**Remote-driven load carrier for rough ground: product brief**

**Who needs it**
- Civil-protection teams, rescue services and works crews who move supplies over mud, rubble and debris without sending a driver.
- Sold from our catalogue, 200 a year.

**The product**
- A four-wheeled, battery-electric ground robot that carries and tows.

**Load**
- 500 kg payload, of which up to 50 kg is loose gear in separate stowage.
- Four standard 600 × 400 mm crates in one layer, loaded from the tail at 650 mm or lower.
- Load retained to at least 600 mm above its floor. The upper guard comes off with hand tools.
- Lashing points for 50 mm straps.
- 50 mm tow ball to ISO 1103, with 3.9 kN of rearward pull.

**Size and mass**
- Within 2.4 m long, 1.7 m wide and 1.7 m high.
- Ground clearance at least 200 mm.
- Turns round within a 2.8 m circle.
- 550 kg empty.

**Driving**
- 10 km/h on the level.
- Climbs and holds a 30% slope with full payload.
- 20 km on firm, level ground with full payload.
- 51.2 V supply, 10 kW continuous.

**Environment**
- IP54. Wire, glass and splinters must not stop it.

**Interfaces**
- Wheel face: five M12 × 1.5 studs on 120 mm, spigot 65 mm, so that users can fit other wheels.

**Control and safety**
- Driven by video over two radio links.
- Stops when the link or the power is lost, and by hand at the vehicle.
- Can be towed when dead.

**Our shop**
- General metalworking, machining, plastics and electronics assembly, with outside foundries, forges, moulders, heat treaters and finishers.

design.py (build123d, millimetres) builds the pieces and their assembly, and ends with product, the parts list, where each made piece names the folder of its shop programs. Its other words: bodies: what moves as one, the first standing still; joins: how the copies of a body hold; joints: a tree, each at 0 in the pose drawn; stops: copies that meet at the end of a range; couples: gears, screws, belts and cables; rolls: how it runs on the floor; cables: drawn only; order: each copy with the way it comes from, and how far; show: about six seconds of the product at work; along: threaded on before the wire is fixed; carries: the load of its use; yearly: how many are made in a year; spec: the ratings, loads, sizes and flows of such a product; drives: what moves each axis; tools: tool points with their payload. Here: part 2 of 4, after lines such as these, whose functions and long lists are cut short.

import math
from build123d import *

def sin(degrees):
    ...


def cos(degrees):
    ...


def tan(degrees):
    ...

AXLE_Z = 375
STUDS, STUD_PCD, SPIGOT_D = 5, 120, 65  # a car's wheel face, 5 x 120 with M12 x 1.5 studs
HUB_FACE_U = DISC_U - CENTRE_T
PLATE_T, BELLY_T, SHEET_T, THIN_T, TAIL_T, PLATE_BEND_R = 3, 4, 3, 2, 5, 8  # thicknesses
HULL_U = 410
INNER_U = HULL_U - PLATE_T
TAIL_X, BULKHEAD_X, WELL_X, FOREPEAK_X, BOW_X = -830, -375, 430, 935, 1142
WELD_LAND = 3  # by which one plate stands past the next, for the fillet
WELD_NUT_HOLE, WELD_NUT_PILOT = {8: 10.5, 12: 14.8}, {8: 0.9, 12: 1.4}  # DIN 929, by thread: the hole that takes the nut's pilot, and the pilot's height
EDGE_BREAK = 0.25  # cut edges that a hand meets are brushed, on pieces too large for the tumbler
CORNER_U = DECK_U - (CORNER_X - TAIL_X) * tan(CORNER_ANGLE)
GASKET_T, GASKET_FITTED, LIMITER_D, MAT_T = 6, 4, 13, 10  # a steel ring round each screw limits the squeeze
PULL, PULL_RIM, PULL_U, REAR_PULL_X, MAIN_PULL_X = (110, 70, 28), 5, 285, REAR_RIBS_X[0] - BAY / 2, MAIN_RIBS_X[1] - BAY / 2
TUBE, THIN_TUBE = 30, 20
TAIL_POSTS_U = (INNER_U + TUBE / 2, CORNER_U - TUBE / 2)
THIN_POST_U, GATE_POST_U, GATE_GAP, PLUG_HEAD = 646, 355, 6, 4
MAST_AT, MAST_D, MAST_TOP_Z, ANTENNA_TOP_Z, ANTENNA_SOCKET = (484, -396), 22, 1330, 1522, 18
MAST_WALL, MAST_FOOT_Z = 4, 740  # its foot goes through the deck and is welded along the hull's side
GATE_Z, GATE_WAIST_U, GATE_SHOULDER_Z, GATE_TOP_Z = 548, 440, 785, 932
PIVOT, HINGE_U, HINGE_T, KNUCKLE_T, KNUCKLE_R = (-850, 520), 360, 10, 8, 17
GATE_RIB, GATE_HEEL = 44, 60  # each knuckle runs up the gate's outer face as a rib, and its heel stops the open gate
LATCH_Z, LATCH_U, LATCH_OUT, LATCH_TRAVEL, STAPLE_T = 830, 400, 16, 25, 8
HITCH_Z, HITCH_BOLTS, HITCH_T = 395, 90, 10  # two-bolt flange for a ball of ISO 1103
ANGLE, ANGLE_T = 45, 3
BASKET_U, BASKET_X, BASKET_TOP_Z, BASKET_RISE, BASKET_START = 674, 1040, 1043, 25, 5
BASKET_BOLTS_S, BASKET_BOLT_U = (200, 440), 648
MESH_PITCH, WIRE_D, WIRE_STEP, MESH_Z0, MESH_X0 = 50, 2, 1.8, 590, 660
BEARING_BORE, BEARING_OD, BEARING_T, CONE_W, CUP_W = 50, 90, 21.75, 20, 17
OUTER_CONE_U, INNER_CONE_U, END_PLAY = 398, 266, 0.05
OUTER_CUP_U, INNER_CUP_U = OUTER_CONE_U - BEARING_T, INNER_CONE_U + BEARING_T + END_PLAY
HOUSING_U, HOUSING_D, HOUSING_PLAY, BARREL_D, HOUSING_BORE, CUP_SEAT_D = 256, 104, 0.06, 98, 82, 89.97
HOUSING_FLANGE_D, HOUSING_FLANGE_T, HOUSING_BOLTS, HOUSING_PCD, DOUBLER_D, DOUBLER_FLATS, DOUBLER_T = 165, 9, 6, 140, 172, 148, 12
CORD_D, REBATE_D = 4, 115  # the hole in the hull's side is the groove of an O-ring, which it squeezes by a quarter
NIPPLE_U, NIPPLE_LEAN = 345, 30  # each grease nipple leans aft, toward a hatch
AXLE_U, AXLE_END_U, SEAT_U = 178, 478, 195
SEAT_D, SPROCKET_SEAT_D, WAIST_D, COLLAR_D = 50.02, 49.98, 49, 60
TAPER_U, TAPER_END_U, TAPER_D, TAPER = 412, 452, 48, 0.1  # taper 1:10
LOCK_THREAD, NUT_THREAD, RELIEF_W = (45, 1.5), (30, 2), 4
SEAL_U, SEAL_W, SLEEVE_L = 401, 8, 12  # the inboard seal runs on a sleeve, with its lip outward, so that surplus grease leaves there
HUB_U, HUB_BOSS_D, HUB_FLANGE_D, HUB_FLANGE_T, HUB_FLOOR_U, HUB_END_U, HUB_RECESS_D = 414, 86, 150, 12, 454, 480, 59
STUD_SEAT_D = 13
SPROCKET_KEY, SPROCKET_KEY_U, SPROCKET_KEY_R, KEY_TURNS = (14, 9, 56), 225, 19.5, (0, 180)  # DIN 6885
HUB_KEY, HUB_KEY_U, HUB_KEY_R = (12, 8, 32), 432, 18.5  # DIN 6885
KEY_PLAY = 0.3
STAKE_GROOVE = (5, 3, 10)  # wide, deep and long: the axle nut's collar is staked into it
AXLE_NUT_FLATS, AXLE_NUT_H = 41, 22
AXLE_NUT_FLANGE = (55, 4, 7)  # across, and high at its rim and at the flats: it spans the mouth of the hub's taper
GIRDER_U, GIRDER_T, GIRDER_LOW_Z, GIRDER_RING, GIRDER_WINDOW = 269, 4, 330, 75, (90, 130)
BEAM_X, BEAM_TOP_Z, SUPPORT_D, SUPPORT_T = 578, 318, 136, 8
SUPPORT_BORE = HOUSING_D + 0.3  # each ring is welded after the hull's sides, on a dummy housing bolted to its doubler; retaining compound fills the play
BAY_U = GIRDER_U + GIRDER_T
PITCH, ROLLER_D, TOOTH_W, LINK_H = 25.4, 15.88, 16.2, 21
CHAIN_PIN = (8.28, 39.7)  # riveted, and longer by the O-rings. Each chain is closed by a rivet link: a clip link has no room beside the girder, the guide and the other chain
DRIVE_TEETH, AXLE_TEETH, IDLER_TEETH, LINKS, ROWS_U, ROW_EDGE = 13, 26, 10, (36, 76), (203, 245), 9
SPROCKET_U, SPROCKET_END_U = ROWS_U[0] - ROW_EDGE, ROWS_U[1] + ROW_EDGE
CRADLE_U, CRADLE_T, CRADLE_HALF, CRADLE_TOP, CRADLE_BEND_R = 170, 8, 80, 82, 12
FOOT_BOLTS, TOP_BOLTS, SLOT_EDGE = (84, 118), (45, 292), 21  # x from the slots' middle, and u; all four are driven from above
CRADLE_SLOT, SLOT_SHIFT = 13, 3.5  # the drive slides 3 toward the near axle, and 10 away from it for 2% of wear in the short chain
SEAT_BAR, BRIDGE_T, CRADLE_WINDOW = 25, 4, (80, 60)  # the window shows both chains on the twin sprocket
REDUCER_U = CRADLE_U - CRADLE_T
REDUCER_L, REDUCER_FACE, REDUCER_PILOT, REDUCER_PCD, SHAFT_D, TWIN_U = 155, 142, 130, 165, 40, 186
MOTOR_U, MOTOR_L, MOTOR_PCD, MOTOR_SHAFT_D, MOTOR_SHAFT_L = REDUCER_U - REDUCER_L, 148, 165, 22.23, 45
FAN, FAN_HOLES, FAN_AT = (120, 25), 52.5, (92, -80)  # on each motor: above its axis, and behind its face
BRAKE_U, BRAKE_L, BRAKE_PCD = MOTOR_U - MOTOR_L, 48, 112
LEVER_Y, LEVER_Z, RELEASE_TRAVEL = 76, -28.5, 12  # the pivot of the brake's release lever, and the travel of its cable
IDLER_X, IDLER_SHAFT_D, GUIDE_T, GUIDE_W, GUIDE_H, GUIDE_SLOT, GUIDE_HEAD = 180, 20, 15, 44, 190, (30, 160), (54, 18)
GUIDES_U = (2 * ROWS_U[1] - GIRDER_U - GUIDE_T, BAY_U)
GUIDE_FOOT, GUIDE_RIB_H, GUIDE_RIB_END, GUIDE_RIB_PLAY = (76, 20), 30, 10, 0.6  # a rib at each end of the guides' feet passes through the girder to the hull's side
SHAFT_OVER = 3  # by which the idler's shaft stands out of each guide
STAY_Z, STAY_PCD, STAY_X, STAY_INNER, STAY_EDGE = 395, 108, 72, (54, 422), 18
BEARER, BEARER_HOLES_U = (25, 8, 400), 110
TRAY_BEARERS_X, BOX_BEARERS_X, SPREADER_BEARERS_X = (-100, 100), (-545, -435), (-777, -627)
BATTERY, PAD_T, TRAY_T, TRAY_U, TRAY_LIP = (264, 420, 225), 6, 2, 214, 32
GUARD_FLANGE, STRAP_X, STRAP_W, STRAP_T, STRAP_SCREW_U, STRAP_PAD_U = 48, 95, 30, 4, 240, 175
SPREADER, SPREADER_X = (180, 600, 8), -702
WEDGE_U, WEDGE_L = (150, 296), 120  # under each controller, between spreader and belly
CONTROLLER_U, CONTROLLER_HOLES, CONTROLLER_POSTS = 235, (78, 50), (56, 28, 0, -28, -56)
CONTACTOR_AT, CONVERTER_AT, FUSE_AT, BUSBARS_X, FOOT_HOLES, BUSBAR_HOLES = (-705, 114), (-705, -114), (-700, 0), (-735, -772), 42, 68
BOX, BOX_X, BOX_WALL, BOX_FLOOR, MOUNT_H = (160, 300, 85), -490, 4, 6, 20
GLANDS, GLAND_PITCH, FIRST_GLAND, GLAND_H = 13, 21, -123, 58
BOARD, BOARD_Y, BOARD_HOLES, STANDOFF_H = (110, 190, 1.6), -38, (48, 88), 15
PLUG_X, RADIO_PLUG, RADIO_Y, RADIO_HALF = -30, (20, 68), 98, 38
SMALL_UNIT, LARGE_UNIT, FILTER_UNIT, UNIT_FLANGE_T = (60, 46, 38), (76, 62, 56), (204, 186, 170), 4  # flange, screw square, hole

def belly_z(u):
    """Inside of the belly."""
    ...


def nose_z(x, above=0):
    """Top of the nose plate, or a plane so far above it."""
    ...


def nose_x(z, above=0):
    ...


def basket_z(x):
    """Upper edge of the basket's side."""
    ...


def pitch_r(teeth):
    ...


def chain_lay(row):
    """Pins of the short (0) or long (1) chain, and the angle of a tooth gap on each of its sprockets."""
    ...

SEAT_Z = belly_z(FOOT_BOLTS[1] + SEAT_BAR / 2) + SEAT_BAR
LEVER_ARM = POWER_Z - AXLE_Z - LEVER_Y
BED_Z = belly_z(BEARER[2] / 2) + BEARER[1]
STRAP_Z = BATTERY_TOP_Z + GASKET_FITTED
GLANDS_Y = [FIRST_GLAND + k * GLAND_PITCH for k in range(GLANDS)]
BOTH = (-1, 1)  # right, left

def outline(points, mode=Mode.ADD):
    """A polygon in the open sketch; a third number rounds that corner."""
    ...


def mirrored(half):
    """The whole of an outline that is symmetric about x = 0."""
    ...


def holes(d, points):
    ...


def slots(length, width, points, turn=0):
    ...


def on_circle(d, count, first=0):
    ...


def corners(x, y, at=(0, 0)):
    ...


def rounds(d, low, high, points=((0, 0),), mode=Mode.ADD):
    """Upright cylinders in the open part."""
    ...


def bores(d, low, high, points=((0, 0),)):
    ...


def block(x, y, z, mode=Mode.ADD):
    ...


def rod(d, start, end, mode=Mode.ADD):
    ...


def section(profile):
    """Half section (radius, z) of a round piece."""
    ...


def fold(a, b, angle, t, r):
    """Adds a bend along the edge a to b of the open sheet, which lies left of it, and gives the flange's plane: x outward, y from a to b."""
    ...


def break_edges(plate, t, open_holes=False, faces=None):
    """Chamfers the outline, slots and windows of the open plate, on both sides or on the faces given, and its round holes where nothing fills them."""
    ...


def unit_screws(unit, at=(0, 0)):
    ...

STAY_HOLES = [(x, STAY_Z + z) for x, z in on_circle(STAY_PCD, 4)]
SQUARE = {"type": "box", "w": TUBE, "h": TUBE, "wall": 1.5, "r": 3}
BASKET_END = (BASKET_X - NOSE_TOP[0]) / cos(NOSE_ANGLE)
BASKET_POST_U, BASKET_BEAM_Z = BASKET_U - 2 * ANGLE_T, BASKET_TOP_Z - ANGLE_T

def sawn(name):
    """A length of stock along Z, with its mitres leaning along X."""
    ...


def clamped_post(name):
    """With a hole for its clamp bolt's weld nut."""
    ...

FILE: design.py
def make_thin_post():
    return clamped_post("thin_post")


def make_post_foot():
    return sawn("post_foot")


def make_tail_foot():
    return sawn("tail_foot")


def make_thin_foot():
    return sawn("thin_foot")


def make_post_spigot():
    return sawn("post_spigot")


def make_thin_spigot():
    return sawn("thin_spigot")


def make_side_bar():
    return sawn("side_bar")


def make_corner_bar():
    return sawn("corner_bar")


def make_tail_bar():
    return sawn("tail_bar")


def make_front_bar():
    return sawn("front_bar")


def make_gate_rail():
    return sawn("gate_rail")


def make_gate_sill():
    """Spreads the hinges' moment over the width of the open gate."""
    return sawn("gate_sill")


def make_gate_bar():
    return sawn("gate_bar")


def make_mast():
    return sawn("mast")


RUNNER_HOLES = {"left_runner": [s - BASKET_START for s in BASKET_BOLTS_S], "right_runner": [BASKET_END - s for s in BASKET_BOLTS_S]}


def deburred(name):
    """A sawn length whose ends lie open to the hand."""
    with BuildPart() as bar:
        add(sawn(name))
        chamfer([edge for face in bar.faces() if abs(face.normal_at().Z) > 0.1 for edge in face.edges()], EDGE_BREAK)
    return bar.part


def runner(name):
    with BuildPart() as angle:
        add(deburred(name))
        for z in RUNNER_HOLES[name]:
            rod(WELD_NUT_HOLE[8], (0, BASKET_U - BASKET_BOLT_U, z), (ANGLE_T, BASKET_U - BASKET_BOLT_U, z), Mode.SUBTRACT)
    return angle.part


def make_left_runner():
    return runner("left_runner")


def make_right_runner():
    return runner("right_runner")


def make_left_brace():
    return deburred("left_brace")


def make_right_brace():
    return deburred("right_brace")


def make_left_basket_post():
    return sawn("left_basket_post")


def make_right_basket_post():
    return sawn("right_basket_post")


def make_basket_beam():
    return sawn("basket_beam")


def make_basket_upright():
    return sawn("basket_upright")


def make_foot_bar():
    return sawn("foot_bar")


def make_cover_rib():
    return sawn("cover_rib")


def make_floor_ledger():
    return sawn("floor_ledger")


def make_lead_guard():
    """Shields the right stop button's lead between the wheels."""
    return sawn("lead_guard")


def make_bearing_spacer():
    return sawn("bearing_spacer")


def make_wheel_collar():
    return sawn("wheel_collar")


def make_left_cleat():
    return sawn("left_cleat")


def make_right_cleat():
    return sawn("right_cleat")


def make_bearer():
    with BuildPart() as bearer:
        add(sawn("bearer"))
        for s in BOTH:
            z = BEARER[2] / 2 + s * BEARER_HOLES_U
            rod(8, (0, -BEARER[1], z), (0, BEARER[1], z), Mode.SUBTRACT)
    return bearer.part


def make_rail_gusset():
    with BuildPart() as gusset:
        with BuildSketch():
            outline([(0, 0), (-40, 0), (-40, -5), (-5, -50), (0, -50)])
        extrude(amount=SHEET_T)
    return gusset.part


# ---- Tailgate

def make_gate_plate(brushed=True):
    with BuildPart() as gate:
        with BuildSketch():
            outline(mirrored([(GATE_WAIST_U, GATE_Z, 15), (GATE_WAIST_U, GATE_SHOULDER_Z, 20), (CORNER_U, GATE_SHOULDER_Z, 8), (CORNER_U, GATE_TOP_Z, 8)]))
            with Locations(*[(s * TAIL_POSTS_U[0], LATCH_Z) for s in BOTH]):  # for the staples
                RectangleRounded(18, 50, 3, mode=Mode.SUBTRACT)
        extrude(amount=SHEET_T)
        if brushed:
            break_edges(gate, SHEET_T)
    return gate.part


def make_hinge_lug():
    """About the pivot."""
    wall, top = TAIL_X - PIVOT[0], KNUCKLE_R - 1
    with BuildPart() as lug:
        with BuildSketch():
            outline([(wall, top), (-50, top, 3), (-50, -5, 5), (-2, -60, 30), (wall - 14, -200, 5), (wall, -200)])
            holes(10, [(0, 0)])
        extrude(amount=HINGE_T)
    return lug.part


def make_gate_knuckle(brushed=True):
    """About the pivot. Its rib bridges the latch and laps the gate's post; its heel meets the tail plate when the gate is level."""
    wall, back, latch, top = TAIL_X - PIVOT[0], KNUCKLE_R - GATE_RIB, LATCH_Z - PIVOT[1], GATE_TOP_Z - PIVOT[1] - 5
    with BuildPart() as knuckle:
        with BuildSketch():
            outline([(KNUCKLE_R, 0), (KNUCKLE_R, top), (KNUCKLE_R - 12, top, 5), (back, latch + 25, 20), (back, latch - 25, 20), (back + 10, latch - 70, 20), (back, 45, 30),
                     (-GATE_HEEL, -5, 5), (-GATE_HEEL, -wall, 3), (-12, -wall, 5), (0, -KNUCKLE_R)])
            Circle(KNUCKLE_R)
            with Locations((KNUCKLE_R, latch)):
                RectangleRounded(2 * (LATCH_OUT + 14), 34, 3, mode=Mode.SUBTRACT)
            holes(12.3, [(0, 0)])
        extrude(amount=KNUCKLE_T)
        if brushed:
            break_edges(knuckle, KNUCKLE_T)
    return knuckle.part


def make_staple():
    out = SHEET_T + LATCH_OUT
    with BuildPart() as staple:
        with BuildSketch():
            outline([(0, -16), (0, 16), (-out - 16, 16, 12), (-out - 16, -16, 12)])
            slots(17, 13.4, [(-out, 0)], 90)  # room for the gate's sag and the welding's scatter
        extrude(amount=STAPLE_T)
    return staple.part


# ---- Axle units

def taper_d(u):
    return TAPER_D - (u - TAPER_U) * TAPER


def from_u(profile, origin):
    return [(d / 2, u - origin, *radius) for d, u, *radius in profile]


def keyway(key, z, r):
    with BuildSketch(Plane.YZ.offset(r)) as slot:
        with Locations((0, z)):
            SlotOverall(key[2], key[0], rotation=90)
    return slot.sketch


LOCK_ROOT, NUT_ROOT = LOCK_THREAD[0] - 2.4, NUT_THREAD[0] - 3
WAIST = (INNER_CUP_U + 3, OUTER_CUP_U - 3)
CENTRE_HOLE = (8, 4 / tan(30))  # 60 degrees, for grinding
# (diameter, u) from each end toward the seal's collar, with a relief at each ground shoulder
AXLE_INBOARD = [(LOCK_THREAD[0] - 3, AXLE_U), (LOCK_THREAD[0], AXLE_U + 1.5), (LOCK_THREAD[0], SEAT_U), (SPROCKET_SEAT_D - 1, SEAT_U), (SPROCKET_SEAT_D, SEAT_U + 0.5),
                (SPROCKET_SEAT_D, INNER_CONE_U), (SEAT_D, INNER_CONE_U), (SEAT_D, WAIST[0]), (WAIST_D, WAIST[0] + 2), (WAIST_D, WAIST[1] - 2), (SEAT_D, WAIST[1]),
                (SEAT_D, OUTER_CONE_U - 4), (WAIST_D, OUTER_CONE_U - 2), (WAIST_D, OUTER_CONE_U, 1), (COLLAR_D - 1, OUTER_CONE_U), (COLLAR_D, OUTER_CONE_U + 0.5)]
AXLE_OUTBOARD = [(NUT_THREAD[0] - 4, AXLE_END_U), (NUT_THREAD[0], AXLE_END_U - 2), (NUT_THREAD[0], TAPER_END_U), (taper_d(TAPER_END_U) - 1, TAPER_END_U), (taper_d(TAPER_END_U - 0.5), TAPER_END_U - 0.5),
                 (taper_d(TAPER_U + 4), TAPER_U + 4), (TAPER_D - 1, TAPER_U + 2), (TAPER_D - 1, TAPER_U, 1), (COLLAR_D - 2, TAPER_U), (COLLAR_D, TAPER_U - 2)]


def make_axle():
    (d, deep), (groove_w, groove_h, groove_l) = CENTRE_HOLE, STAKE_GROOVE
    with BuildPart() as axle:
        revolve(section(from_u([(0, AXLE_U + deep), (d, AXLE_U), *AXLE_INBOARD, *AXLE_OUTBOARD[::-1], (d, AXLE_END_U), (0, AXLE_END_U - deep)], AXLE_U)), Axis.Z)
        for root, u in ((LOCK_ROOT, SEAT_U - RELIEF_W), (NUT_ROOT, TAPER_END_U)):  # thread reliefs
            revolve(section(from_u([(root, u), (COLLAR_D, u), (COLLAR_D, u + RELIEF_W), (root, u + RELIEF_W)], AXLE_U)), Axis.Z, mode=Mode.SUBTRACT)
        for turn in KEY_TURNS:
            extrude(keyway(SPROCKET_KEY, SPROCKET_KEY_U - AXLE_U, SPROCKET_KEY_R).rotate(Axis.Z, turn), 10, mode=Mode.SUBTRACT)
        extrude(keyway(HUB_KEY, HUB_KEY_U - AXLE_U, HUB_KEY_R), 10, mode=Mode.SUBTRACT)
        extrude(keyway((groove_w, groove_h, 2 * groove_l), AXLE_END_U - AXLE_U, NUT_THREAD[0] / 2 - groove_h), 10, mode=Mode.SUBTRACT)
    return axle.part


HOUSING_END_U, BAND_D = HULL_U + HOUSING_FLANGE_T, HOUSING_D - HOUSING_PLAY
HOUSING_BARREL = [(BAND_D, HOUSING_U + 40), (BARREL_D, HOUSING_U + 46), (BARREL_D, HULL_U - 26), (BAND_D, HULL_U - 20)]  # as cast between the turned bands
HOUSING_FLANGE = [(HOUSING_FLANGE_D - 2, HOUSING_END_U), (HOUSING_FLANGE_D, HOUSING_END_U - 1), (HOUSING_FLANGE_D, HULL_U)]
OUTER_SEAT = [(CUP_SEAT_D + 2, HOUSING_END_U), (CUP_SEAT_D, HOUSING_END_U - 2), (CUP_SEAT_D, OUTER_CUP_U), (HOUSING_BORE, OUTER_CUP_U)]
INNER_SEAT = [(CUP_SEAT_D + 2, HOUSING_U), (CUP_SEAT_D, HOUSING_U + 1), (CUP_SEAT_D, INNER_CUP_U), (HOUSING_BORE, INNER_CUP_U)]


def make_housing():
    outside = [(BAND_D - 2, HOUSING_U), (BAND_D, HOUSING_U + 1), *HOUSING_BARREL, (BAND_D, HULL_U), *HOUSING_FLANGE[::-1]]
    with BuildPart() as housing:
        revolve(section(from_u(outside + OUTER_SEAT + INNER_SEAT[::-1], HULL_U)), Axis.Z)
        bores(13.5, 0, HOUSING_FLANGE_T, on_circle(HOUSING_PCD, HOUSING_BOLTS))
        rod(6, (0, 0, NIPPLE_U - HULL_U), (BARREL_D, 0, NIPPLE_U - HULL_U), Mode.SUBTRACT)
    return housing.part


def housing_seat(bore, d, flats, t):
    """A ring with a lead-in, and two flats for the vise."""
    revolve(section([(bore / 2, 0), (d / 2, 0), (d / 2, t), (bore / 2 + 1, t), (bore / 2, t - 1)]), Axis.Z)
    block((-d, d), (-flats / 2, flats / 2), (0, t), Mode.INTERSECT)


def make_support_ring():
    with BuildPart() as ring:
        housing_seat(SUPPORT_BORE, SUPPORT_D, SUPPORT_D - 6, SUPPORT_T)
    return ring.part


def make_axle_doubler():
    with BuildPart() as doubler:
        housing_seat(HOUSING_D, DOUBLER_D, DOUBLER_FLATS, DOUBLER_T)
        bores(12, 0, DOUBLER_T, on_circle(HOUSING_PCD, HOUSING_BOLTS))
    return doubler.part


HUB_BACK_U = HUB_FACE_U - HUB_FLANGE_T
HUB_KEYWAY_R = HUB_KEY_R + HUB_KEY[1] + KEY_PLAY
HUB_FRONT = [(SPIGOT_D - 2, HUB_END_U), (SPIGOT_D, HUB_END_U - 1), (SPIGOT_D, HUB_FACE_U), (HUB_FLANGE_D - 2, HUB_FACE_U), (HUB_FLANGE_D, HUB_FACE_U - 1)]
HUB_BACK = [(HUB_BOSS_D - 2, HUB_U), (HUB_BOSS_D, HUB_U + 1), (HUB_BOSS_D, HUB_BACK_U, 3), (HUB_FLANGE_D - 1, HUB_BACK_U), (HUB_FLANGE_D, HUB_BACK_U + 0.5)]
HUB_RECESS = [(HUB_RECESS_D + 1, HUB_END_U), (HUB_RECESS_D, HUB_END_U - 0.5), (HUB_RECESS_D, HUB_FLOOR_U)]
HUB_TAPER = [(taper_d(HUB_U) + 2, HUB_U), (taper_d(HUB_U + 1), HUB_U + 1), (taper_d(HUB_FLOOR_U), HUB_FLOOR_U)]


def make_hub():
    with BuildPart() as hub:
        revolve(section(from_u([*HUB_BACK, *HUB_FRONT[::-1], *HUB_RECESS, *HUB_TAPER[::-1]], HUB_FACE_U)), Axis.Z)
        bores(STUD_SEAT_D, -HUB_FLANGE_T, 0, on_circle(STUD_PCD, STUDS))
        block((0, HUB_KEYWAY_R), (-HUB_KEY[0] / 2, HUB_KEY[0] / 2), (HUB_U - HUB_FACE_U, HUB_FLOOR_U - HUB_FACE_U), Mode.SUBTRACT)
    return hub.part


# ---- Drive mounts, battery tray and electrics

def make_cradle():
    """About the reducer's axis; Z points inboard. Its foot is bent inboard, and its top outboard over both chains; their slots tension the short chain."""
    bend, half = CRADLE_T + CRADLE_BEND_R, CRADLE_HALF
    low = SEAT_Z + bend - AXLE_Z
    flanges = (((-half, low), (half, low), 90, FOOT_BOLTS[0], CRADLE_U - bend - FOOT_BOLTS[1], None),
               ((half, CRADLE_TOP), (-half, CRADLE_TOP), -90, TOP_BOLTS[0], TOP_BOLTS[1] - CRADLE_U - CRADLE_BEND_R, CRADLE_WINDOW))
    with BuildPart() as cradle:
        with BuildSketch():
            outline(mirrored([(half, low), (half, CRADLE_TOP)]))
            holes(REDUCER_PILOT + 0.4, [(0, 0)])
            holes(13.5, on_circle(REDUCER_PCD, 4, 45))
        extrude(amount=CRADLE_T)
        for a, b, angle, across, out, window in flanges:
            wide = across + SLOT_EDGE
            with BuildSketch(fold(a, b, angle, CRADLE_T, CRADLE_BEND_R)):
                outline([(x, half + y, *r) for y, x, *r in mirrored([(half, 0), (wide, out - 16, 8), (wide, out + 16, 8)])])
                slots(13.5 + CRADLE_SLOT, 13.5, [(out, half + s * across) for s in BOTH], 90)
                if window:
                    slots(*window, [(out / 2 - 2, half)], 90)
            extrude(amount=CRADLE_T)
    return cradle.part


SEAT_HOLES = (SEAT_BAR / 2, SEAT_BAR / 2 + 2 * FOOT_BOLTS[0])


def make_cradle_seat():
    with BuildPart() as seat:
        add(sawn("cradle_seat"))
        for z in SEAT_HOLES:
            rod(12, (0, -SEAT_BAR, z), (0, SEAT_BAR, z), Mode.SUBTRACT)
    return seat.part


def make_cradle_bridge():
    """From the girder to the hull's side, under the cradle's top. X is u."""
    with BuildPart() as bridge:
        with BuildSketch():
            outline([(u, s * (TOP_BOLTS[0] + SLOT_EDGE)) for u, s in ((GIRDER_U, -1), (INNER_U, -1), (INNER_U, 1), (GIRDER_U, 1))])
            holes(WELD_NUT_HOLE[12], [(TOP_BOLTS[1], s * TOP_BOLTS[0]) for s in BOTH])
        extrude(amount=BRIDGE_T)
    return bridge.part


def make_girder_stay():
    """Between the girder and the hull's side. X is u, and Y the height."""
    near, far, half = BAY_U + 2 * SHEET_T, INNER_U - 2 * SHEET_T, STAY_PCD / 2 + STAY_EDGE
    inner = ((near, STAY_INNER[1] + STAY_EDGE), (near, STAY_INNER[1] - STAY_EDGE))
    outer = ((far, STAY_Z - half), (far, STAY_Z + half))
    start = STAY_X - SHEET_T
    short, shoulder = start - STAY_INNER[0] + STAY_EDGE, start + STAY_EDGE / 2
    flanges = ([(0, 0), (short, 0, 8), (short, 2 * STAY_EDGE, 8), (0, 2 * STAY_EDGE)],
               [(0, 0), (shoulder, 0, 15), (start + half + 8, half, 15), (shoulder, 2 * half, 15), (0, 2 * half)])
    with BuildPart() as stay:
        with BuildSketch():
            outline([*inner, *outer])
        extrude(amount=SHEET_T)
        for (a, b), flange, bolts in zip((inner, outer), flanges, ([STAY_INNER], STAY_HOLES)):
            with BuildSketch(fold(a, b, 90, SHEET_T, SHEET_T)):
                outline(flange)
                holes(11, [(start - x, abs(z - a[1])) for x, z in bolts])
            extrude(amount=SHEET_T)
    return stay.part


def make_idler_guide():
    """The idler's shaft runs in its slot, and hangs on a jack bolt through its head; the lock nut lies in the window."""
    (wide, bridge), (floor, top), half = GUIDE_HEAD, GUIDE_SLOT, (IDLER_SHAFT_D + 0.4) / 2
    toe, high = GUIDE_FOOT[0] / 2, GUIDE_FOOT[1]
    with BuildPart() as guide:
        with BuildSketch():
            outline(mirrored([(toe - 1, 0), (toe, 1), (toe, high), (GUIDE_W / 2, high + toe - GUIDE_W / 2, 10), (GUIDE_W / 2, top - 20), (wide / 2, top - 8), (wide / 2, GUIDE_H, 8)]))
            outline(mirrored([(half, floor, 3), (half, top - 6), (wide / 2 - 10, top, 3), (wide / 2 - 10, GUIDE_H - bridge, 3)]), Mode.SUBTRACT)
        extrude(amount=GUIDE_T)
        rod(8.4, (0, top, GUIDE_T / 2), (0, GUIDE_H, GUIDE_T / 2), Mode.SUBTRACT)
    return guide.part

def make_guide_rib():
    """Takes the inner guide's load off the belly, and is low where the idler comes down. X is u, and Y the height."""
    first, low, top = GUIDES_U[0], belly_z(GUIDES_U[0] + GUIDE_T) + GUIDE_FOOT[1], belly_z(BAY_U) + GUIDE_RIB_H
    with BuildPart() as rib:
        with BuildSketch():
            outline([(first, belly_z(first)), (INNER_U, belly_z(INNER_U)), (INNER_U, belly_z(INNER_U) + GUIDE_RIB_END), (BAY_U + GUIDE_T, top),
                     (GIRDER_U - WELD_LAND, top), (ROWS_U[1] + ROW_EDGE, low, 10), (first, low)])
        extrude(amount=GIRDER_T)
    return rib.part


JACK_HOLES = [u - GUIDES_U[0] + SHAFT_OVER + GUIDE_T / 2 for u in GUIDES_U]


def make_idler_shaft():
    with BuildPart() as shaft:
        add(sawn("idler_shaft"))
        for z in JACK_HOLES:
            rod(8, (0, -IDLER_SHAFT_D, z), (0, IDLER_SHAFT_D, z), Mode.SUBTRACT)
    return shaft.part


TRAY_SCREWS = [(x, s * BEARER_HOLES_U) for x in TRAY_BEARERS_X for s in BOTH]
CLINCH_HOLE = 8.75


def make_battery_tray():
    x, y, relief = BATTERY[0] / 2 - 1, TRAY_U - 2 * TRAY_T, 3
    edges = [((x, relief - y), (x, y - relief)), ((x - relief, y), (relief - x, y)), ((-x, y - relief), (-x, relief - y)), ((relief - x, -y), (x - relief, -y))]
    with BuildPart() as tray:
        with BuildSketch():
            outline([p for edge in edges for p in edge])
            holes(9, TRAY_SCREWS)
        extrude(amount=TRAY_T)
        for a, b in edges:
            with BuildSketch(fold(a, b, 90, TRAY_T, TRAY_T)):
                Rectangle(TRAY_LIP, math.dist(a, b), align=Align.MIN)
            extrude(amount=TRAY_T)
    return tray.part


def make_chain_guard():
    """Stands between battery and chain; its flange covers the chain and takes the straps."""
    half, top = BATTERY[0] / 2, STRAP_Z - BED_Z - 2 * TRAY_T
    with BuildPart() as guard:
        with BuildSketch():
            outline([(-half, 8, 5), (half, 8, 5), (half, top), (-half, top)])
        extrude(amount=TRAY_T)
        with BuildSketch(fold((half, top), (-half, top), 90, TRAY_T, TRAY_T)):
            outline([(0, 0), (GUARD_FLANGE, 0, 5), (GUARD_FLANGE, 2 * half, 5), (0, 2 * half)])
            holes(CLINCH_HOLE, [(STRAP_SCREW_U - TRAY_U - 2 * TRAY_T, half + s * STRAP_X) for s in BOTH])
        extrude(amount=TRAY_T)
    return guard.part


def make_battery_strap():
    with BuildPart() as strap:
        with BuildSketch():
            RectangleRounded(STRAP_W, 2 * (STRAP_SCREW_U + 12), 5)
            holes(6.6, [(0, s * STRAP_SCREW_U) for s in BOTH])
        extrude(amount=STRAP_T)
    return strap.part


def make_strap_pad():
    """Squeezed by a third, it takes up the scatter of the battery's height."""
    with BuildPart() as pad:
        with BuildSketch():
            RectangleRounded(STRAP_W, 60, 5)
        extrude(amount=GASKET_T)
    return pad.part


def make_battery_pad():
    with BuildPart() as pad:
        with BuildSketch():
            RectangleRounded(BATTERY[0] - 4, BATTERY[1] - 4, 8)
            holes(20, TRAY_SCREWS)
        extrude(amount=PAD_T)
    return pad.part


SPREADER_BOLTS = [(x, s * BEARER_HOLES_U) for x in SPREADER_BEARERS_X for s in BOTH]
SPREADER_TAPS = ([p for s in BOTH for p in corners(*CONTROLLER_HOLES, (SPREADER_X, s * CONTROLLER_U))]
                 + [(x, y + s * FOOT_HOLES) for x, y in (CONTACTOR_AT, CONVERTER_AT, FUSE_AT) for s in BOTH] + [(x, s * BUSBAR_HOLES) for x in BUSBARS_X for s in BOTH])


def make_heat_spreader():
    with BuildPart() as spreader:
        with BuildSketch():
            RectangleRounded(*SPREADER[:2], 8)
            holes(9, [(x - SPREADER_X, y) for x, y in SPREADER_BOLTS])
            holes(5, [(x - SPREADER_X, y) for x, y in SPREADER_TAPS])
        extrude(amount=SPREADER[2])
    return spreader.part


WEDGE = [(WEDGE_U[0], 0), *[(u, round(belly_z(u) - BED_Z, 2)) for u in WEDGE_U], (WEDGE_U[1], 0)]


def make_heat_wedge():
    """Bonded under the spreader, and bedded on the belly in heat-conducting paste. X is u."""
    with BuildPart() as wedge:
        with BuildSketch():
            outline(WEDGE)
        extrude(amount=WEDGE_L)
    return wedge.part


BOARD_SCREWS = [(i * BOARD_HOLES[0], j * BOARD_HOLES[1]) for i in BOTH for j in (-1, 0, 1)]


def make_control_board():
    with BuildPart() as board:
        with BuildSketch():
            Rectangle(*BOARD[:2])
            holes(3.2, BOARD_SCREWS)
        extrude(amount=BOARD[2])
    return board.part


# ---- Bought: fasteners

HEXAGON = {8: (13, 5.3), 10: (16, 6.4), 12: (18, 7.5), 16: (24, 10)}  # across flats, head height


def hexagon(flats, low, high, mode=Mode.ADD):
    with BuildSketch(Plane.XY.offset(low)) as flat:
        RegularPolygon(flats / 2, 6, major_radius=False)
    extrude(flat.sketch, high - low, mode=mode)


def crowned(flats, low, high):
    """Turns off a hexagon's corners at the top."""
    r = flats / 2 / cos(30) + 0.1
    revolve(section([(flats / 2 - 0.2, high), (r, high), (r, high - 0.1 * flats)]), Axis.Z, mode=Mode.SUBTRACT)


def shank(d, length):
    revolve(section([(0, 0), (0, -length), (0.4 * d, -length), (d / 2, 0.1 * d - length), (d / 2, 0)]), Axis.Z)


def make_hex_bolt(d, length):
    flats, high = HEXAGON[d]
    with BuildPart() as bolt:
        hexagon(flats, 0, high)
        crowned(flats, 0, high)
        shank(d, length)
    return bolt.part


def make_cap_screw(d, length):
    head, key = {3: (5.5, 2.5), 4: (7, 3), 5: (8.5, 4), 6: (10, 5), 10: (16, 8), 12: (18, 10)}[d]
    with BuildPart() as screw:
        rounds(head, 0, d)
        shank(d, length)
        hexagon(key, 0.45 * d, d, Mode.SUBTRACT)
    return screw.part


def make_button_screw(d, length):
    head, key = {4: (7.6, 2.5), 6: (10.5, 4), 8: (14, 5)}[d]
    with BuildPart() as screw:
        revolve(section([(0, 0), (head / 2, 0), (head / 2, 0.12 * d), (0.36 * head, 0.42 * d, 0.5 * d), (0.22 * head, 0.55 * d), (0, 0.55 * d)]), Axis.Z)
        shank(d, length)
        hexagon(key, 0.2 * d, d, Mode.SUBTRACT)
    return screw.part


def make_nut(d, flats, high, collar=0, collar_d=0):
    with BuildPart() as nut:
        hexagon(flats, 0, high)
        crowned(flats, 0, high)
        if collar:
            rounds(collar_d, high, high + collar)
        bores(d, 0, high + collar)
    return nut.part


def make_weld_nut(d, flats, high):
    """As welded: its projections have melted, and its pilot lies in the plate."""
    with BuildPart() as nut:
        add(make_nut(d, flats, high))
        rounds(WELD_NUT_HOLE[d] - 0.1, -WELD_NUT_PILOT[d], 0)
        bores(d, -WELD_NUT_PILOT[d], 0)
    return nut.part


def make_washer(bore, d, t):
    with BuildPart() as washer:
        rounds(d, 0, t)
        bores(bore, 0, t)
    return washer.part


def make_clinch_nut():
    with BuildPart() as nut:
        rounds(11, 0, 4)
        rounds(CLINCH_HOLE, -0.9, 0)
        bores(6, -1, 4)
    return nut.part


def make_wheel_stud():
    with BuildPart() as stud:
        revolve(section([(0, 4), (9, 4), (9, 0), (STUD_SEAT_D / 2 + 0.02, 0), (STUD_SEAT_D / 2 + 0.02, -10), (6, -11), (6, -37), (4.5, -39), (0, -39)]), Axis.Z)
    return stud.part


def make_wheel_nut():
    with BuildPart() as nut:
        hexagon(19, 0, 14)
        crowned(19, 0, 14)
        rounds(24, 0, 2.5)
        bores(12, 0, 14)
    return nut.part


def make_axle_nut():
    (d, rim, root), bore = AXLE_NUT_FLANGE, NUT_THREAD[0]
    with BuildPart() as nut:
        add(make_nut(bore, AXLE_NUT_FLATS, AXLE_NUT_H))
        revolve(section([(bore / 2, 0), (d / 2, 0), (d / 2, rim), (AXLE_NUT_FLATS / 2 - 0.2, root), (bore / 2, root)]), Axis.Z)
    return nut.part


def make_locknut():
    with BuildPart() as nut:
        with BuildSketch():
            Circle(32.5)
            with PolarLocations(32.5, 4):
                Rectangle(5, 6, mode=Mode.SUBTRACT)
            holes(LOCK_THREAD[0], [(0, 0)])
        extrude(amount=12)
    return nut.part


def make_key(key):
    width, high, length = key
    with BuildPart() as bar:
        with BuildSketch():
            SlotOverall(length, width)
        extrude(amount=high)
        chamfer(bar.edges().filter_by(Plane.XY), 0.5 if high >= 8 else 0.3)
    return bar.part


def make_shoulder_screw():
    with BuildPart() as screw:
        rounds(11.98, 0, 10)
        rounds(18, 10, 19)
        shank(10, 16)
        hexagon(6, 14, 19, Mode.SUBTRACT)
    return screw.part


def make_set_screw():
    with BuildPart() as screw:
        shank(5, 5)
        hexagon(2.5, -2, 0, Mode.SUBTRACT)
    return screw.part


def make_grease_nipple():
    with BuildPart() as nipple:
        with BuildSketch():
            RegularPolygon(3.5, 6, major_radius=False, rotation=30)
        extrude(amount=3)
        shank(6, 5.5)
        revolve(section([(0, 3), (3, 3), (2.45, 4.4), (2.45, 5.8), (3.25, 6.8), (3.25, 7.9), (1.6, 10.5), (0, 10.5)]), Axis.Z)
        bores(2.5, -5.5, 3)
        bores(2, 10, 10.5)
        with Locations((0, 0, 9.6)):
            Sphere(0.9)
    return nipple.part


def make_drain_plug():
    with BuildPart() as plug:
        rounds(17, 0, 3)
        shank(12, 12)
        hexagon(6, -4, 3, Mode.SUBTRACT)
    return plug.part


def make_tube_plug():
    inside = TUBE - 2 * SQUARE["wall"]
    with BuildPart() as plug:
        with BuildSketch():
            RectangleRounded(TUBE, TUBE, SQUARE["r"])
        extrude(amount=PLUG_HEAD)
        fillet(plug.faces().sort_by(Axis.Z)[-1].edges(), 1.5)
        with BuildSketch():
            RectangleRounded(inside, inside, SQUARE["r"] - SQUARE["wall"])
            Rectangle(inside - 5, inside - 5, mode=Mode.SUBTRACT)
        extrude(amount=-13)
    return plug.part


def make_mast_bush():
    """Grips the antenna's lead where it leaves the mast's foot, and the tail and right stop buttons' where they enter the hull"""
    with BuildPart() as bush:
        rounds(MAST_D - 2, -2, 0)
        rounds(MAST_D - 2 * MAST_WALL + 0.4, 0, 12)
        bores(5, -2, 12)
    return bush.part


def make_o_ring():
    with BuildPart() as ring:
        Torus((HOUSING_D + CORD_D) / 2, CORD_D / 2)
    return ring.part


def make_standoff():
    with BuildPart() as standoff:
        hexagon(5.5, 0, STANDOFF_H)
        shank(3, 5)
        bores(3, STANDOFF_H - 8, STANDOFF_H)
    return standoff.part


def make_gland():
    with BuildPart() as gland:
        hexagon(15, 0, 3.5)
        revolve(section([(0, -8), (6, -8), (6, 5.5), (8.3, 7), (8.3, 17), (6, 22), (0, 22)]), Axis.Z)
        bores(6, -8, 22)
    return gland.part


def make_rubber_mount():
    with BuildPart() as mount:
        rounds(30, 0, MOUNT_H)
        shank(8, 10)
        bores(8, MOUNT_H - 9, MOUNT_H)
    return mount.part


# ---- Bought: bearings, chains and drives

RACE_ANGLE, ROLLER_LEAN, RACE_APEX, ROLLER_AT, ROLLERS = 16, 14.1, -128, 143.5, 20


def make_bearing_cup():
    with BuildPart() as cup:
        revolve(section([(0.05 - RACE_APEX * tan(RACE_ANGLE), 0), (BEARING_OD / 2, 0, 1.5), (BEARING_OD / 2, CUP_W), (0.05 + (CUP_W - RACE_APEX) * tan(RACE_ANGLE), CUP_W)]), Axis.Z)
    return cup.part


def make_bearing_cone():
    half, long = RACE_ANGLE - ROLLER_LEAN, 13
    race = lambda z: ((z - RACE_APEX) * tan(ROLLER_LEAN - half) + 0.3, z)
    low, high = race(5), race(19)
    with BuildPart() as cone:
        revolve(section([(BEARING_BORE / 2, BEARING_T - CONE_W), (low[0], BEARING_T - CONE_W), low, high, (35, high[1]), (35, BEARING_T), (BEARING_BORE / 2, BEARING_T, 1.5)]), Axis.Z)
        with Locations(*[Rot(0, 0, 360 * k / ROLLERS) * Pos(0, 0, RACE_APEX) * Rot(0, ROLLER_LEAN, 0) * Pos(0, 0, ROLLER_AT) for k in range(ROLLERS)]):
            Cone((ROLLER_AT - long / 2) * tan(half), (ROLLER_AT + long / 2) * tan(half), long)
    return cone.part


def make_axle_seal():
    r, out = COLLAR_D / 2, BEARING_OD / 2
    with BuildPart() as seal:
        revolve(section([(out, 0), (out, SEAL_W), (out - 3, SEAL_W), (out - 3, 2.2), (r + 3, 2.2), (r + 3, 7.5), (r + 1.8, 7.5), (r, 5.8), (r + 1.6, 2.2), (r, 0.8), (r, 0.3), (r + 1.8, 0)]), Axis.Z)
    return seal.part


def tooth_row(teeth, z, turn=0):
    """Sketch of one row of teeth, with a gap at the angle turn."""
    seat, r, lean, reach = 0.51 * ROLLER_D, pitch_r(teeth), 28, 0.6 * ROLLER_D
    flank = [(-seat * sin(lean), seat * cos(lean)), (reach, seat / cos(lean) + reach * tan(lean))]
    with BuildSketch(Plane.XY.offset(z - TOOTH_W / 2)) as row:
        Circle(r + 0.33 * ROLLER_D)
        with PolarLocations(r, teeth, turn):
            Circle(seat, mode=Mode.SUBTRACT)
            outline([*flank, *[(x, -y) for x, y in flank[::-1]]], Mode.SUBTRACT)
    return row.sketch


SPROCKET_L, IDLER_L = SPROCKET_END_U - SPROCKET_U, GIRDER_U - GUIDES_U[0] - GUIDE_T - 1
SHAFT_KEY, SHAFT_KEY_U, SHAFT_KEY_R = (12, 8, 63), 219.5, 15
MOTOR_KEY, MOTOR_KEY_Z, MOTOR_KEY_R = (4.76, 4.76, 28), 26, 8.5  # 3/16 inch, for the 7/8 inch shaft
BRAKE_KEY, BRAKE_KEY_Z, BRAKE_KEY_R = (6, 6, 18), -MOTOR_L - 11, 6.5


def hub_keyway(key, r, low, high, turns=(0,)):
    with Locations(*[Rot(0, 0, turn) for turn in turns]):
        block((0, r + key[1] + KEY_PLAY), (-key[0] / 2, key[0] / 2), (low, high), Mode.SUBTRACT)


def make_axle_sprocket():
    with BuildPart() as sprocket:
        extrude(tooth_row(AXLE_TEETH, ROW_EDGE), TOOTH_W)
        rounds(74, 0, SPROCKET_L)
        bores(BEARING_BORE, 0, SPROCKET_L)
        bores(46, 0, SPROCKET_L, on_circle(124, 6, 30))
        hub_keyway(SPROCKET_KEY, SPROCKET_KEY_R, 0, SPROCKET_L, KEY_TURNS)
    return sprocket.part


def make_twin_sprocket():
    length = SPROCKET_END_U - TWIN_U
    with BuildPart() as sprocket:
        rounds(66, 0, length)
        for row in (0, 1):
            extrude(tooth_row(DRIVE_TEETH, ROWS_U[row] - TWIN_U, chain_lay(row)[1][-1]), TOOTH_W)
        bores(SHAFT_D, 0, length)
        hub_keyway(SHAFT_KEY, SHAFT_KEY_R, 0, length)
    return sprocket.part


def make_idler_sprocket():
    with BuildPart() as sprocket:
        extrude(tooth_row(IDLER_TEETH, 0, chain_lay(1)[1][1]), TOOTH_W)
        rounds(54, -11, 11)
        bores(30.06, -11, 11)
    return sprocket.part


def make_idler_hub():
    """The long inner ring of the idler's bearing."""
    with BuildPart() as hub:
        rounds(30, -IDLER_L / 2, IDLER_L / 2)
        for s in BOTH:
            rounds(34, *sorted((s * 11.05, s * 13)))
        bores(IDLER_SHAFT_D + 0.1, -IDLER_L / 2, IDLER_L / 2)
    return hub.part


def make_roller_chain(row):
    pins = chain_lay(row)[0]
    links = [Location((p + q) / 2, (0, 0, math.degrees(math.atan2(q.Y - p.Y, q.X - p.X)))) for p, q in zip(pins, pins[1:] + pins[:1])]
    with BuildPart() as chain:
        for plates, inside, t, high in ((links[::2], 8.5, 4.3, LINK_H), (links[1::2], 12.75, 3.1, LINK_H - 1.5)):
            for z in (inside, -inside - t):
                with BuildSketch(Plane.XY.offset(z)):
                    with Locations(*plates):
                        SlotCenterToCenter(PITCH, high)
                extrude(amount=t)
        for d, length in ((ROLLER_D, 18), CHAIN_PIN):
            rounds(d, -length / 2, length / 2, [(p.X, p.Y) for p in pins])
    return chain.part


def make_reducer_case():
    half = REDUCER_FACE / 2
    with BuildPart() as case:
        block((-half, half), (-half, half), (-22, 0))
        rounds(REDUCER_PILOT, 0, CRADLE_T)
        rounds(136, -REDUCER_L, -22)
        rounds(200, -REDUCER_L, 12 - REDUCER_L)
        bores(112, 55 - REDUCER_L, -25)
        bores(50.06, -25, CRADLE_T)
        bores(40.06, -REDUCER_L, 55 - REDUCER_L)
        bores(114.3, -REDUCER_L, 5 - REDUCER_L)
        bores(12, -22, 0, on_circle(REDUCER_PCD, 4, 45))
        bores(11, -REDUCER_L, 12 - REDUCER_L, on_circle(MOTOR_PCD, 4))
    return case.part


SHAFT_END = SPROCKET_END_U - 1 - REDUCER_U


def make_reducer_output():
    with BuildPart() as carrier:
        revolve(section([(0, -60), (21, -60), (21, 56 - REDUCER_L), (55, 56 - REDUCER_L), (55, -25.05), (25, -25.05), (25, TWIN_U - REDUCER_U),
                         (SHAFT_D / 2, TWIN_U - REDUCER_U), (SHAFT_D / 2, SHAFT_END - 1), (SHAFT_D / 2 - 1, SHAFT_END), (0, SHAFT_END)]), Axis.Z)
        bores(12, SHAFT_END - 26, SHAFT_END)
        extrude(keyway(SHAFT_KEY, SHAFT_KEY_U - REDUCER_U, SHAFT_KEY_R), 10, mode=Mode.SUBTRACT)
    return carrier.part


def make_reducer_input():
    """Coupling and sun shaft; the motor's face is z = 0."""
    with BuildPart() as sun:
        rounds(40, 6, REDUCER_L - 60.05)
        bores(MOTOR_SHAFT_D, 6, MOTOR_SHAFT_L)
        hub_keyway(MOTOR_KEY, MOTOR_KEY_R, 6, MOTOR_SHAFT_L)
    return sun.part


MOTOR_LEADS, MOTOR_LEADS_Z, BRAKE_LEAD = [(-52, 58), (-35, 70), (-18, 76), (22, 75)], -MOTOR_L - 4, (44, 66, 34)
FAN_SCREWS = corners(FAN_HOLES, FAN_HOLES, (0, FAN_AT[1]))


def make_motor_stator():
    with BuildPart() as stator:
        with BuildSketch(Plane.XY.offset(12 - MOTOR_L)):
            Circle(76)
            with PolarLocations(80, 24, 7.5):
                Rectangle(16, 4)
        extrude(amount=MOTOR_L - 30)
        rounds(201, -18, 0)
        rounds(114.3, 0, 4)
        rounds(176, -MOTOR_L, 12 - MOTOR_L)
        rounds(14, MOTOR_LEADS_Z, -MOTOR_L, MOTOR_LEADS)
        for x, z in FAN_SCREWS:
            rod(12, (x, 40, z), (x, FAN_AT[0], z))
            rod(4, (x, FAN_AT[0] - 14, z), (x, FAN_AT[0], z), Mode.SUBTRACT)
        bores(92, 20 - MOTOR_L, -20)
        bores(25.06, -MOTOR_L, 4)
        bores(10, -17, 0, on_circle(MOTOR_PCD, 4))
        bores(6, -MOTOR_L, 16 - MOTOR_L, on_circle(BRAKE_PCD, 3, 30))
    return stator.part


def make_motor_fan():
    """Blows down on the motor's fins."""
    side, high = FAN
    with BuildPart() as fan:
        with BuildSketch():
            RectangleRounded(side, side, 6)
            holes(side - 4, [(0, 0)])
            holes(4.3, corners(FAN_HOLES, FAN_HOLES))
        extrude(amount=high)
        rounds(42, 0, high - 1)
        for turn in (0, 90):
            with Locations(Rot(0, 0, turn)):
                block((1 - side / 2, side / 2 - 1), (-2, 2), (0, 3))
        with Locations(*[Rot(0, 0, 360 * k / 7) * Pos(36, 0, 14) * Rot(40, 0, 0) for k in range(7)]):
            Box(40, 22, 1.5)
    return fan.part


def make_motor_rotor():
    with BuildPart() as rotor:
        rounds(90, 20.05 - MOTOR_L, -20.05)
        rounds(25, -MOTOR_L, 4)
        rounds(MOTOR_SHAFT_D, 4, MOTOR_SHAFT_L)
        rounds(20, -MOTOR_L - 24, -MOTOR_L)
        extrude(keyway(MOTOR_KEY, MOTOR_KEY_Z, MOTOR_KEY_R), 5, mode=Mode.SUBTRACT)
        extrude(keyway(BRAKE_KEY, BRAKE_KEY_Z, BRAKE_KEY_R), 5, mode=Mode.SUBTRACT)
    return rotor.part


CABLE_STOPS = (-BRAKE_L, -12.1)


def make_brake_body():
    """Its mounting face is z = 0, and it stands toward -Z."""
    screws = on_circle(BRAKE_PCD, 3, 30)
    with BuildPart() as brake:
        rounds(128, -BRAKE_L, -9.1)
        rounds(10, -9.1, 0, screws)
        for x in (-8, 3.1):  # the lever's fork
            block((x, x + 4.9), (60, LEVER_Y + 6), (LEVER_Z - 6, LEVER_Z + 6))
        for z in CABLE_STOPS:
            block((-8, 8), (60, LEVER_Y + LEVER_ARM + 7), (z, z + 3))
        rod(5.06, (-8, LEVER_Y, LEVER_Z), (8, LEVER_Y, LEVER_Z), Mode.SUBTRACT)
        bores(7, -BRAKE_L, 0, [(0, LEVER_Y + LEVER_ARM)])
        block((BRAKE_LEAD[0] - 7, BRAKE_LEAD[0] + 7), (36, BRAKE_LEAD[1]), (-BRAKE_LEAD[2] - 7, -BRAKE_LEAD[2] + 7))
        bores(35, -BRAKE_L, 0)
        bores(6.6, -BRAKE_L, 0, screws)
    return brake.part


def make_brake_lever():
    """About its pivot. Tilted either way, it lifts the armature off the disc."""
    with BuildPart() as lever:
        block((-3, 3), (-6, LEVER_ARM + 5), (-2.5, 2.5))
        rod(5, (-8, 0, 0), (8, 0, 0))
    return lever.part


def make_brake_disc():
    with BuildPart() as disc:
        rounds(100, -9.05, -0.05)
        rounds(34, -21, -1)
        bores(20, -21, 0)
        hub_keyway(BRAKE_KEY, BRAKE_KEY_R, -21, 0)
    return disc.part


# ---- Bought: fittings

def chain_link(wire, pitch, width, opening=0):
    """With an opening in its side, it is the hook at a chain's end."""
    r = (width - wire) / 2
    side = (pitch + wire) / 2 - r
    with BuildPart() as link:
        with BuildLine(Plane.XZ):
            Line((-r, 0), (-r, side))
            ThreePointArc((-r, side), (0, side + r), (r, side))
            Line((r, side), (r, -side - opening))
            ThreePointArc((r, -side - opening), (0, -side - opening - r), (-r, -side - opening))
            if not opening:
                Line((-r, -side), (-r, 0))
        with BuildSketch():
            with Locations((-r, 0)):
                Circle(wire / 2)
        sweep()
    return link.part.solid()


def make_link_chain(wire, pitch, width, count):
    """DIN 5685 links and a hook, hanging down -Z, each at 45 degrees to the face that it lies on."""
    links = [chain_link(wire, pitch, width)] * (count - 1) + [chain_link(wire, pitch, width, wire)]
    return Part([Location((0, 0, -pitch / 2 - k * (pitch - 0.02)), (0, 0, 45 + 90 * (k % 2))) * link for k, link in enumerate(links)])


NOSE_CHAIN, CORNER_CHAIN = (7, 28, 24, 11), (6, 24, 20, 5)


def chain_height(chain):
    return (chain[2] - chain[0]) / 2 * cos(45) + chain[0] / 2


MESH_Z = [MESH_Z0 + k * MESH_PITCH for k in range(9)]


def make_front_mesh():
    half, low = 13 * MESH_PITCH, nose_z(BASKET_X - ANGLE_T - WIRE_D, ANGLE_T)
    with BuildPart() as mesh:
        add([Solid.make_cylinder(WIRE_D / 2, BASKET_BEAM_Z - 10 - low, Plane((0, y, low))) for y in range(-half, half + 1, MESH_PITCH)])
        add([Solid.make_cylinder(WIRE_D / 2, 2 * half + 10, Plane((-WIRE_STEP, -half - 5, z), (-1, 0, 0), (0, 1, 0))) for z in MESH_Z])
    return mesh.part


def make_side_mesh(s):
    with BuildPart() as mesh:
        for x in range(MESH_X0, BASKET_X - ANGLE, MESH_PITCH):
            rod(WIRE_D, (x, s * WIRE_STEP, nose_z(x - WIRE_D / 2, ANGLE_T)), (x, s * WIRE_STEP, basket_z(x) - 8))
        for z in MESH_Z:
            rod(WIRE_D, (max(nose_x(z - WIRE_D, ANGLE_T), BASKET_X - (BASKET_TOP_Z - 8 - z) / tan(BASKET_RISE)), 0, z), (BASKET_X - 15, 0, z))
    return mesh.part


def make_latch_body():
    with BuildPart() as body:
        block((-85, 0), (-15, 15), (0, 3))
        for x in (-85, -4):
            block((x, x + 4), (-15, 15), (3, LATCH_OUT + 12))
        rod(18, (-81, 0, LATCH_OUT), (-10 - LATCH_TRAVEL, 0, LATCH_OUT))  # the spring's sleeve
        rod(12.2, (-85, 0, LATCH_OUT), (0, 0, LATCH_OUT), Mode.SUBTRACT)
    return body.part


def make_latch_bolt():
    with BuildPart() as bolt:
        with BuildLine():
            FilletPolyline((32, 0), (-110, 0), (-110, -30), radius=14)
        with BuildSketch(Plane.YZ.offset(32)):
            Circle(6)
        sweep()
        rod(20, (-10, 0, 0), (-4, 0, 0))
        rod(22, (-110, -28, 0), (-110, -75, 0))
    return bolt.part


def make_cover_pull():
    """A dish with a bar across it; its rim lies on the cover"""
    (long, wide, deep), wall = PULL, 1.5
    with BuildPart() as pull:
        with BuildSketch():
            RectangleRounded(long + 2 * PULL_RIM, wide + 2 * PULL_RIM, 14)
        extrude(amount=wall)
        with BuildSketch():
            RectangleRounded(long, wide, 10)
        extrude(amount=-deep)
        with BuildSketch(Plane.XY.offset(wall)):
            RectangleRounded(long - 2 * wall, wide - 2 * wall, 10 - wall)
        extrude(amount=-deep, mode=Mode.SUBTRACT)
        rod(8, (wall / 2 - long / 2, 0, -3), (long / 2 - wall / 2, 0, -3))
    return pull.part


def make_tow_ball():
    """Ball 50 of ISO 1103 on a two-bolt flange; Z points aft, Y up."""
    with BuildPart() as hitch:
        with BuildSketch():
            SlotCenterToCenter(HITCH_BOLTS, 50, rotation=90)
            holes(17, [(0, s * HITCH_BOLTS / 2) for s in BOTH])
        extrude(amount=16)
        with BuildLine(Plane.YZ):
            FilletPolyline((0, 10), (0, 110), (50, 110), radius=28)
        with BuildSketch(Plane.XY.offset(10)):
            Circle(15)
        sweep()
        with Locations((0, 62, 110)):
            Sphere(25)
    return hitch.part


def make_antenna():
    top = ANTENNA_TOP_Z - MAST_TOP_Z
    with BuildPart() as antenna:
        revolve(section([(0, 0), (MAST_D / 2 + 0.1, 0), (MAST_D / 2 + 0.1, -ANTENNA_SOCKET), (15.5, -ANTENNA_SOCKET), (15.5, 12), (12.5, 14), (12.5, top, 6), (0, top)]), Axis.Z)
        rod(5, (0, 0, -ANTENNA_SOCKET / 2), (0, 20, -ANTENNA_SOCKET / 2), Mode.SUBTRACT)
    return antenna.part


# ---- Bought: electrics

UNIT_DEPTH, FILTER_DEPTH, ISOLATOR_STUDS = 55, 110, 14


def panel_unit(unit, depth=UNIT_DEPTH):
    """Flange and body of a unit that goes into a plate from outside."""
    with BuildSketch() as flange:
        RectangleRounded(unit[0], unit[0], 6)
        holes(4.5, unit_screws(unit))
    extrude(flange.sketch, UNIT_FLANGE_T)
    rounds(unit[2] - 1, -depth, 0)


def make_camera():
    with BuildPart() as camera:
        panel_unit(SMALL_UNIT)
        bores(28, 1, UNIT_FLANGE_T)  # the window lies sunk in the flange
    return camera.part


def make_stop_button():
    with BuildPart() as button:
        panel_unit(SMALL_UNIT)
        revolve(section([(0, UNIT_FLANGE_T), (14, UNIT_FLANGE_T), (14, 20), (20, 22), (20, 34, 7), (0, 36)]), Axis.Z)
    return button.part


def make_charging_socket():
    with BuildPart() as socket:
        panel_unit(SMALL_UNIT)
        rounds(38, UNIT_FLANGE_T, 22)
    return socket.part


def make_isolator():
    with BuildPart() as switch:
        panel_unit(LARGE_UNIT)
        rounds(50, UNIT_FLANGE_T, 12)
        block((-6, 6), (-24, 24), (12, 28))
        rounds(14, -UNIT_DEPTH - 8, -UNIT_DEPTH, on_circle(2 * ISOLATOR_STUDS, 2))
        rounds(8, -UNIT_DEPTH - 8, -UNIT_DEPTH, on_circle(2 * ISOLATOR_STUDS, 2, 90))
    return switch.part


def make_release_body():
    with BuildPart() as body:
        panel_unit(SMALL_UNIT)
        rounds(24, UNIT_FLANGE_T, 12)
        bores(10.06, -UNIT_DEPTH, 12)
        bores(18, -46, RELEASE_TRAVEL - 40)
    return body.part


def make_release_handle():
    with BuildPart() as handle:
        rounds(10, -UNIT_DEPTH, 45)
        rounds(17, -46, -40)
        rod(18, (0, -42, 45), (0, 42, 45))
    return handle.part


def filter_unit(depth):
    with BuildPart() as unit:
        panel_unit(FILTER_UNIT, depth)
        with Locations(*[(0, 16 * k) for k in range(-4, 5)]):
            block((-80, 80), (-5, 5), (UNIT_FLANGE_T, UNIT_FLANGE_T + 5))
    return unit.part


def make_filter_fan():
    """Its slanted mouth turns the air down and aft, into the drives' bay."""
    with BuildPart() as fan:
        add(filter_unit(FILTER_DEPTH))
        split(bisect_by=Plane((0, 0, 30 - FILTER_DEPTH), z_dir=(1, 1, 4)), keep=Keep.TOP)
    return fan.part


def make_outlet_filter():
    return filter_unit(25)


PLUS_POST, MINUS_POST, CHARGE_POST, CHARGE_PLUG, DATA_PLUG = (-16, 150), (-16, -150), (-50, 150), (60, 160), (-50, -160)


def make_battery():
    with BuildPart() as battery:
        with BuildSketch():
            RectangleRounded(*BATTERY[:2], 10)
        extrude(amount=BATTERY[2])
        for y in (-70, 70):  # two sunk handles
            block((-55, 55), (y - 45, y + 45), (BATTERY[2] - 45, BATTERY[2]), Mode.SUBTRACT)
            rod(16, (-55, y, BATTERY[2] - 9), (55, y, BATTERY[2] - 9))
        rounds(8, BATTERY[2], BATTERY[2] + 22, [PLUS_POST, CHARGE_POST])
        rounds(22, BATTERY[2], BATTERY[2] + 24, [MINUS_POST, CHARGE_PLUG, DATA_PLUG])
    return battery.part


def make_main_fuse():
    with BuildPart() as fuse:
        block((-12, 12), (-12, 30), (0, 24))
        bores(8, 0, 24)
    return fuse.part


CONTROLLER_H, CONTROLLER_SOCKETS = 70, ((50, -35), (0, -35), (-50, -35))


def make_controller():
    with BuildPart() as controller:
        block((-85, 85), (-60, 60), (0, 5))
        block((-70, 70), (-60, 60), (5, CONTROLLER_H - 12))
        rounds(16, CONTROLLER_H - 12, CONTROLLER_H, [(x, 30) for x in CONTROLLER_POSTS] + [*CONTROLLER_SOCKETS])
        bores(5.5, 0, 5, corners(*CONTROLLER_HOLES))
    return controller.part


def feet(span, width):
    block((-width / 2, width / 2), (-span - 8, span + 8), (0, 5))
    bores(5.5, 0, 5, [(0, -span), (0, span)])


CONTACTOR_H, CONTACTOR_POSTS = 80, ((0, 16), (0, -16), (20, 0))
CONVERTER_H, CONVERTER_POSTS = 42, ((-20, -15), (-20, 15), (20, 0))
BUSBAR_H, BUSBAR_POSTS = 36, (-45, -15, 15, 45)
FUSE_H, FUSE_POSTS = 30, ((0, 20), (0, -20))


def make_contactor():
    with BuildPart() as contactor:
        feet(FOOT_HOLES, 30)
        rounds(62, 0, CONTACTOR_H - 12)
        rounds(14, CONTACTOR_H - 12, CONTACTOR_H, CONTACTOR_POSTS)
    return contactor.part


def make_converter():
    with BuildPart() as converter:
        feet(FOOT_HOLES, 30)
        block((-37, 37), (-34, 34), (0, CONVERTER_H - 8))
        rounds(10, CONVERTER_H - 8, CONVERTER_H, CONVERTER_POSTS)
    return converter.part


def make_auxiliary_fuse():
    with BuildPart() as fuse:
        feet(FOOT_HOLES, 26)
        block((-13, 13), (-32, 32), (0, FUSE_H - 8))
        rounds(10, FUSE_H - 8, FUSE_H, FUSE_POSTS)
    return fuse.part


def make_busbar():
    with BuildPart() as busbar:
        feet(BUSBAR_HOLES, 26)
        block((-13, 13), (-58, 58), (0, BUSBAR_H - 14))
        rounds(14, BUSBAR_H - 14, BUSBAR_H, [(0, y) for y in BUSBAR_POSTS])
    return busbar.part


BOX_MOUNTS = [(x - BOX_X, s * BEARER_HOLES_U) for x in BOX_BEARERS_X for s in BOTH]
LID_SCREWS = corners(BOX[0] / 2 - 7, BOX[1] / 2 - 7)
STANDOFFS = [(x, BOARD_Y + y) for x, y in BOARD_SCREWS]
RADIO_SCREWS = [(s * 52, RADIO_Y - 22) for s in BOTH]

def make_box():
    with BuildPart() as box:
        with BuildSketch():
            RectangleRounded(*BOX[:2], 7)
        extrude(amount=BOX[2])
        block((BOX_WALL - BOX[0] / 2, BOX[0] / 2 - BOX_WALL), (BOX_WALL - BOX[1] / 2, BOX[1] / 2 - BOX_WALL), (BOX_FLOOR, BOX[2]), Mode.SUBTRACT)
        rounds(12, 0, BOX[2], LID_SCREWS)
        bores(4, BOX[2] - 12, BOX[2], LID_SCREWS)
        bores(9, 0, BOX_FLOOR, BOX_MOUNTS)
        bores(3, 0, BOX_FLOOR, STANDOFFS)
        bores(4, 0, BOX_FLOOR, RADIO_SCREWS)
        for y in GLANDS_Y:
            rod(12, (-BOX[0] / 2, y, GLAND_H), (BOX_WALL - BOX[0] / 2, y, GLAND_H), Mode.SUBTRACT)
    return box.part


def make_box_lid():
    with BuildPart() as lid:
        with BuildSketch():
            RectangleRounded(*BOX[:2], 7)
            holes(4.5, LID_SCREWS)
        extrude(amount=BOX_WALL)
    return lid.part
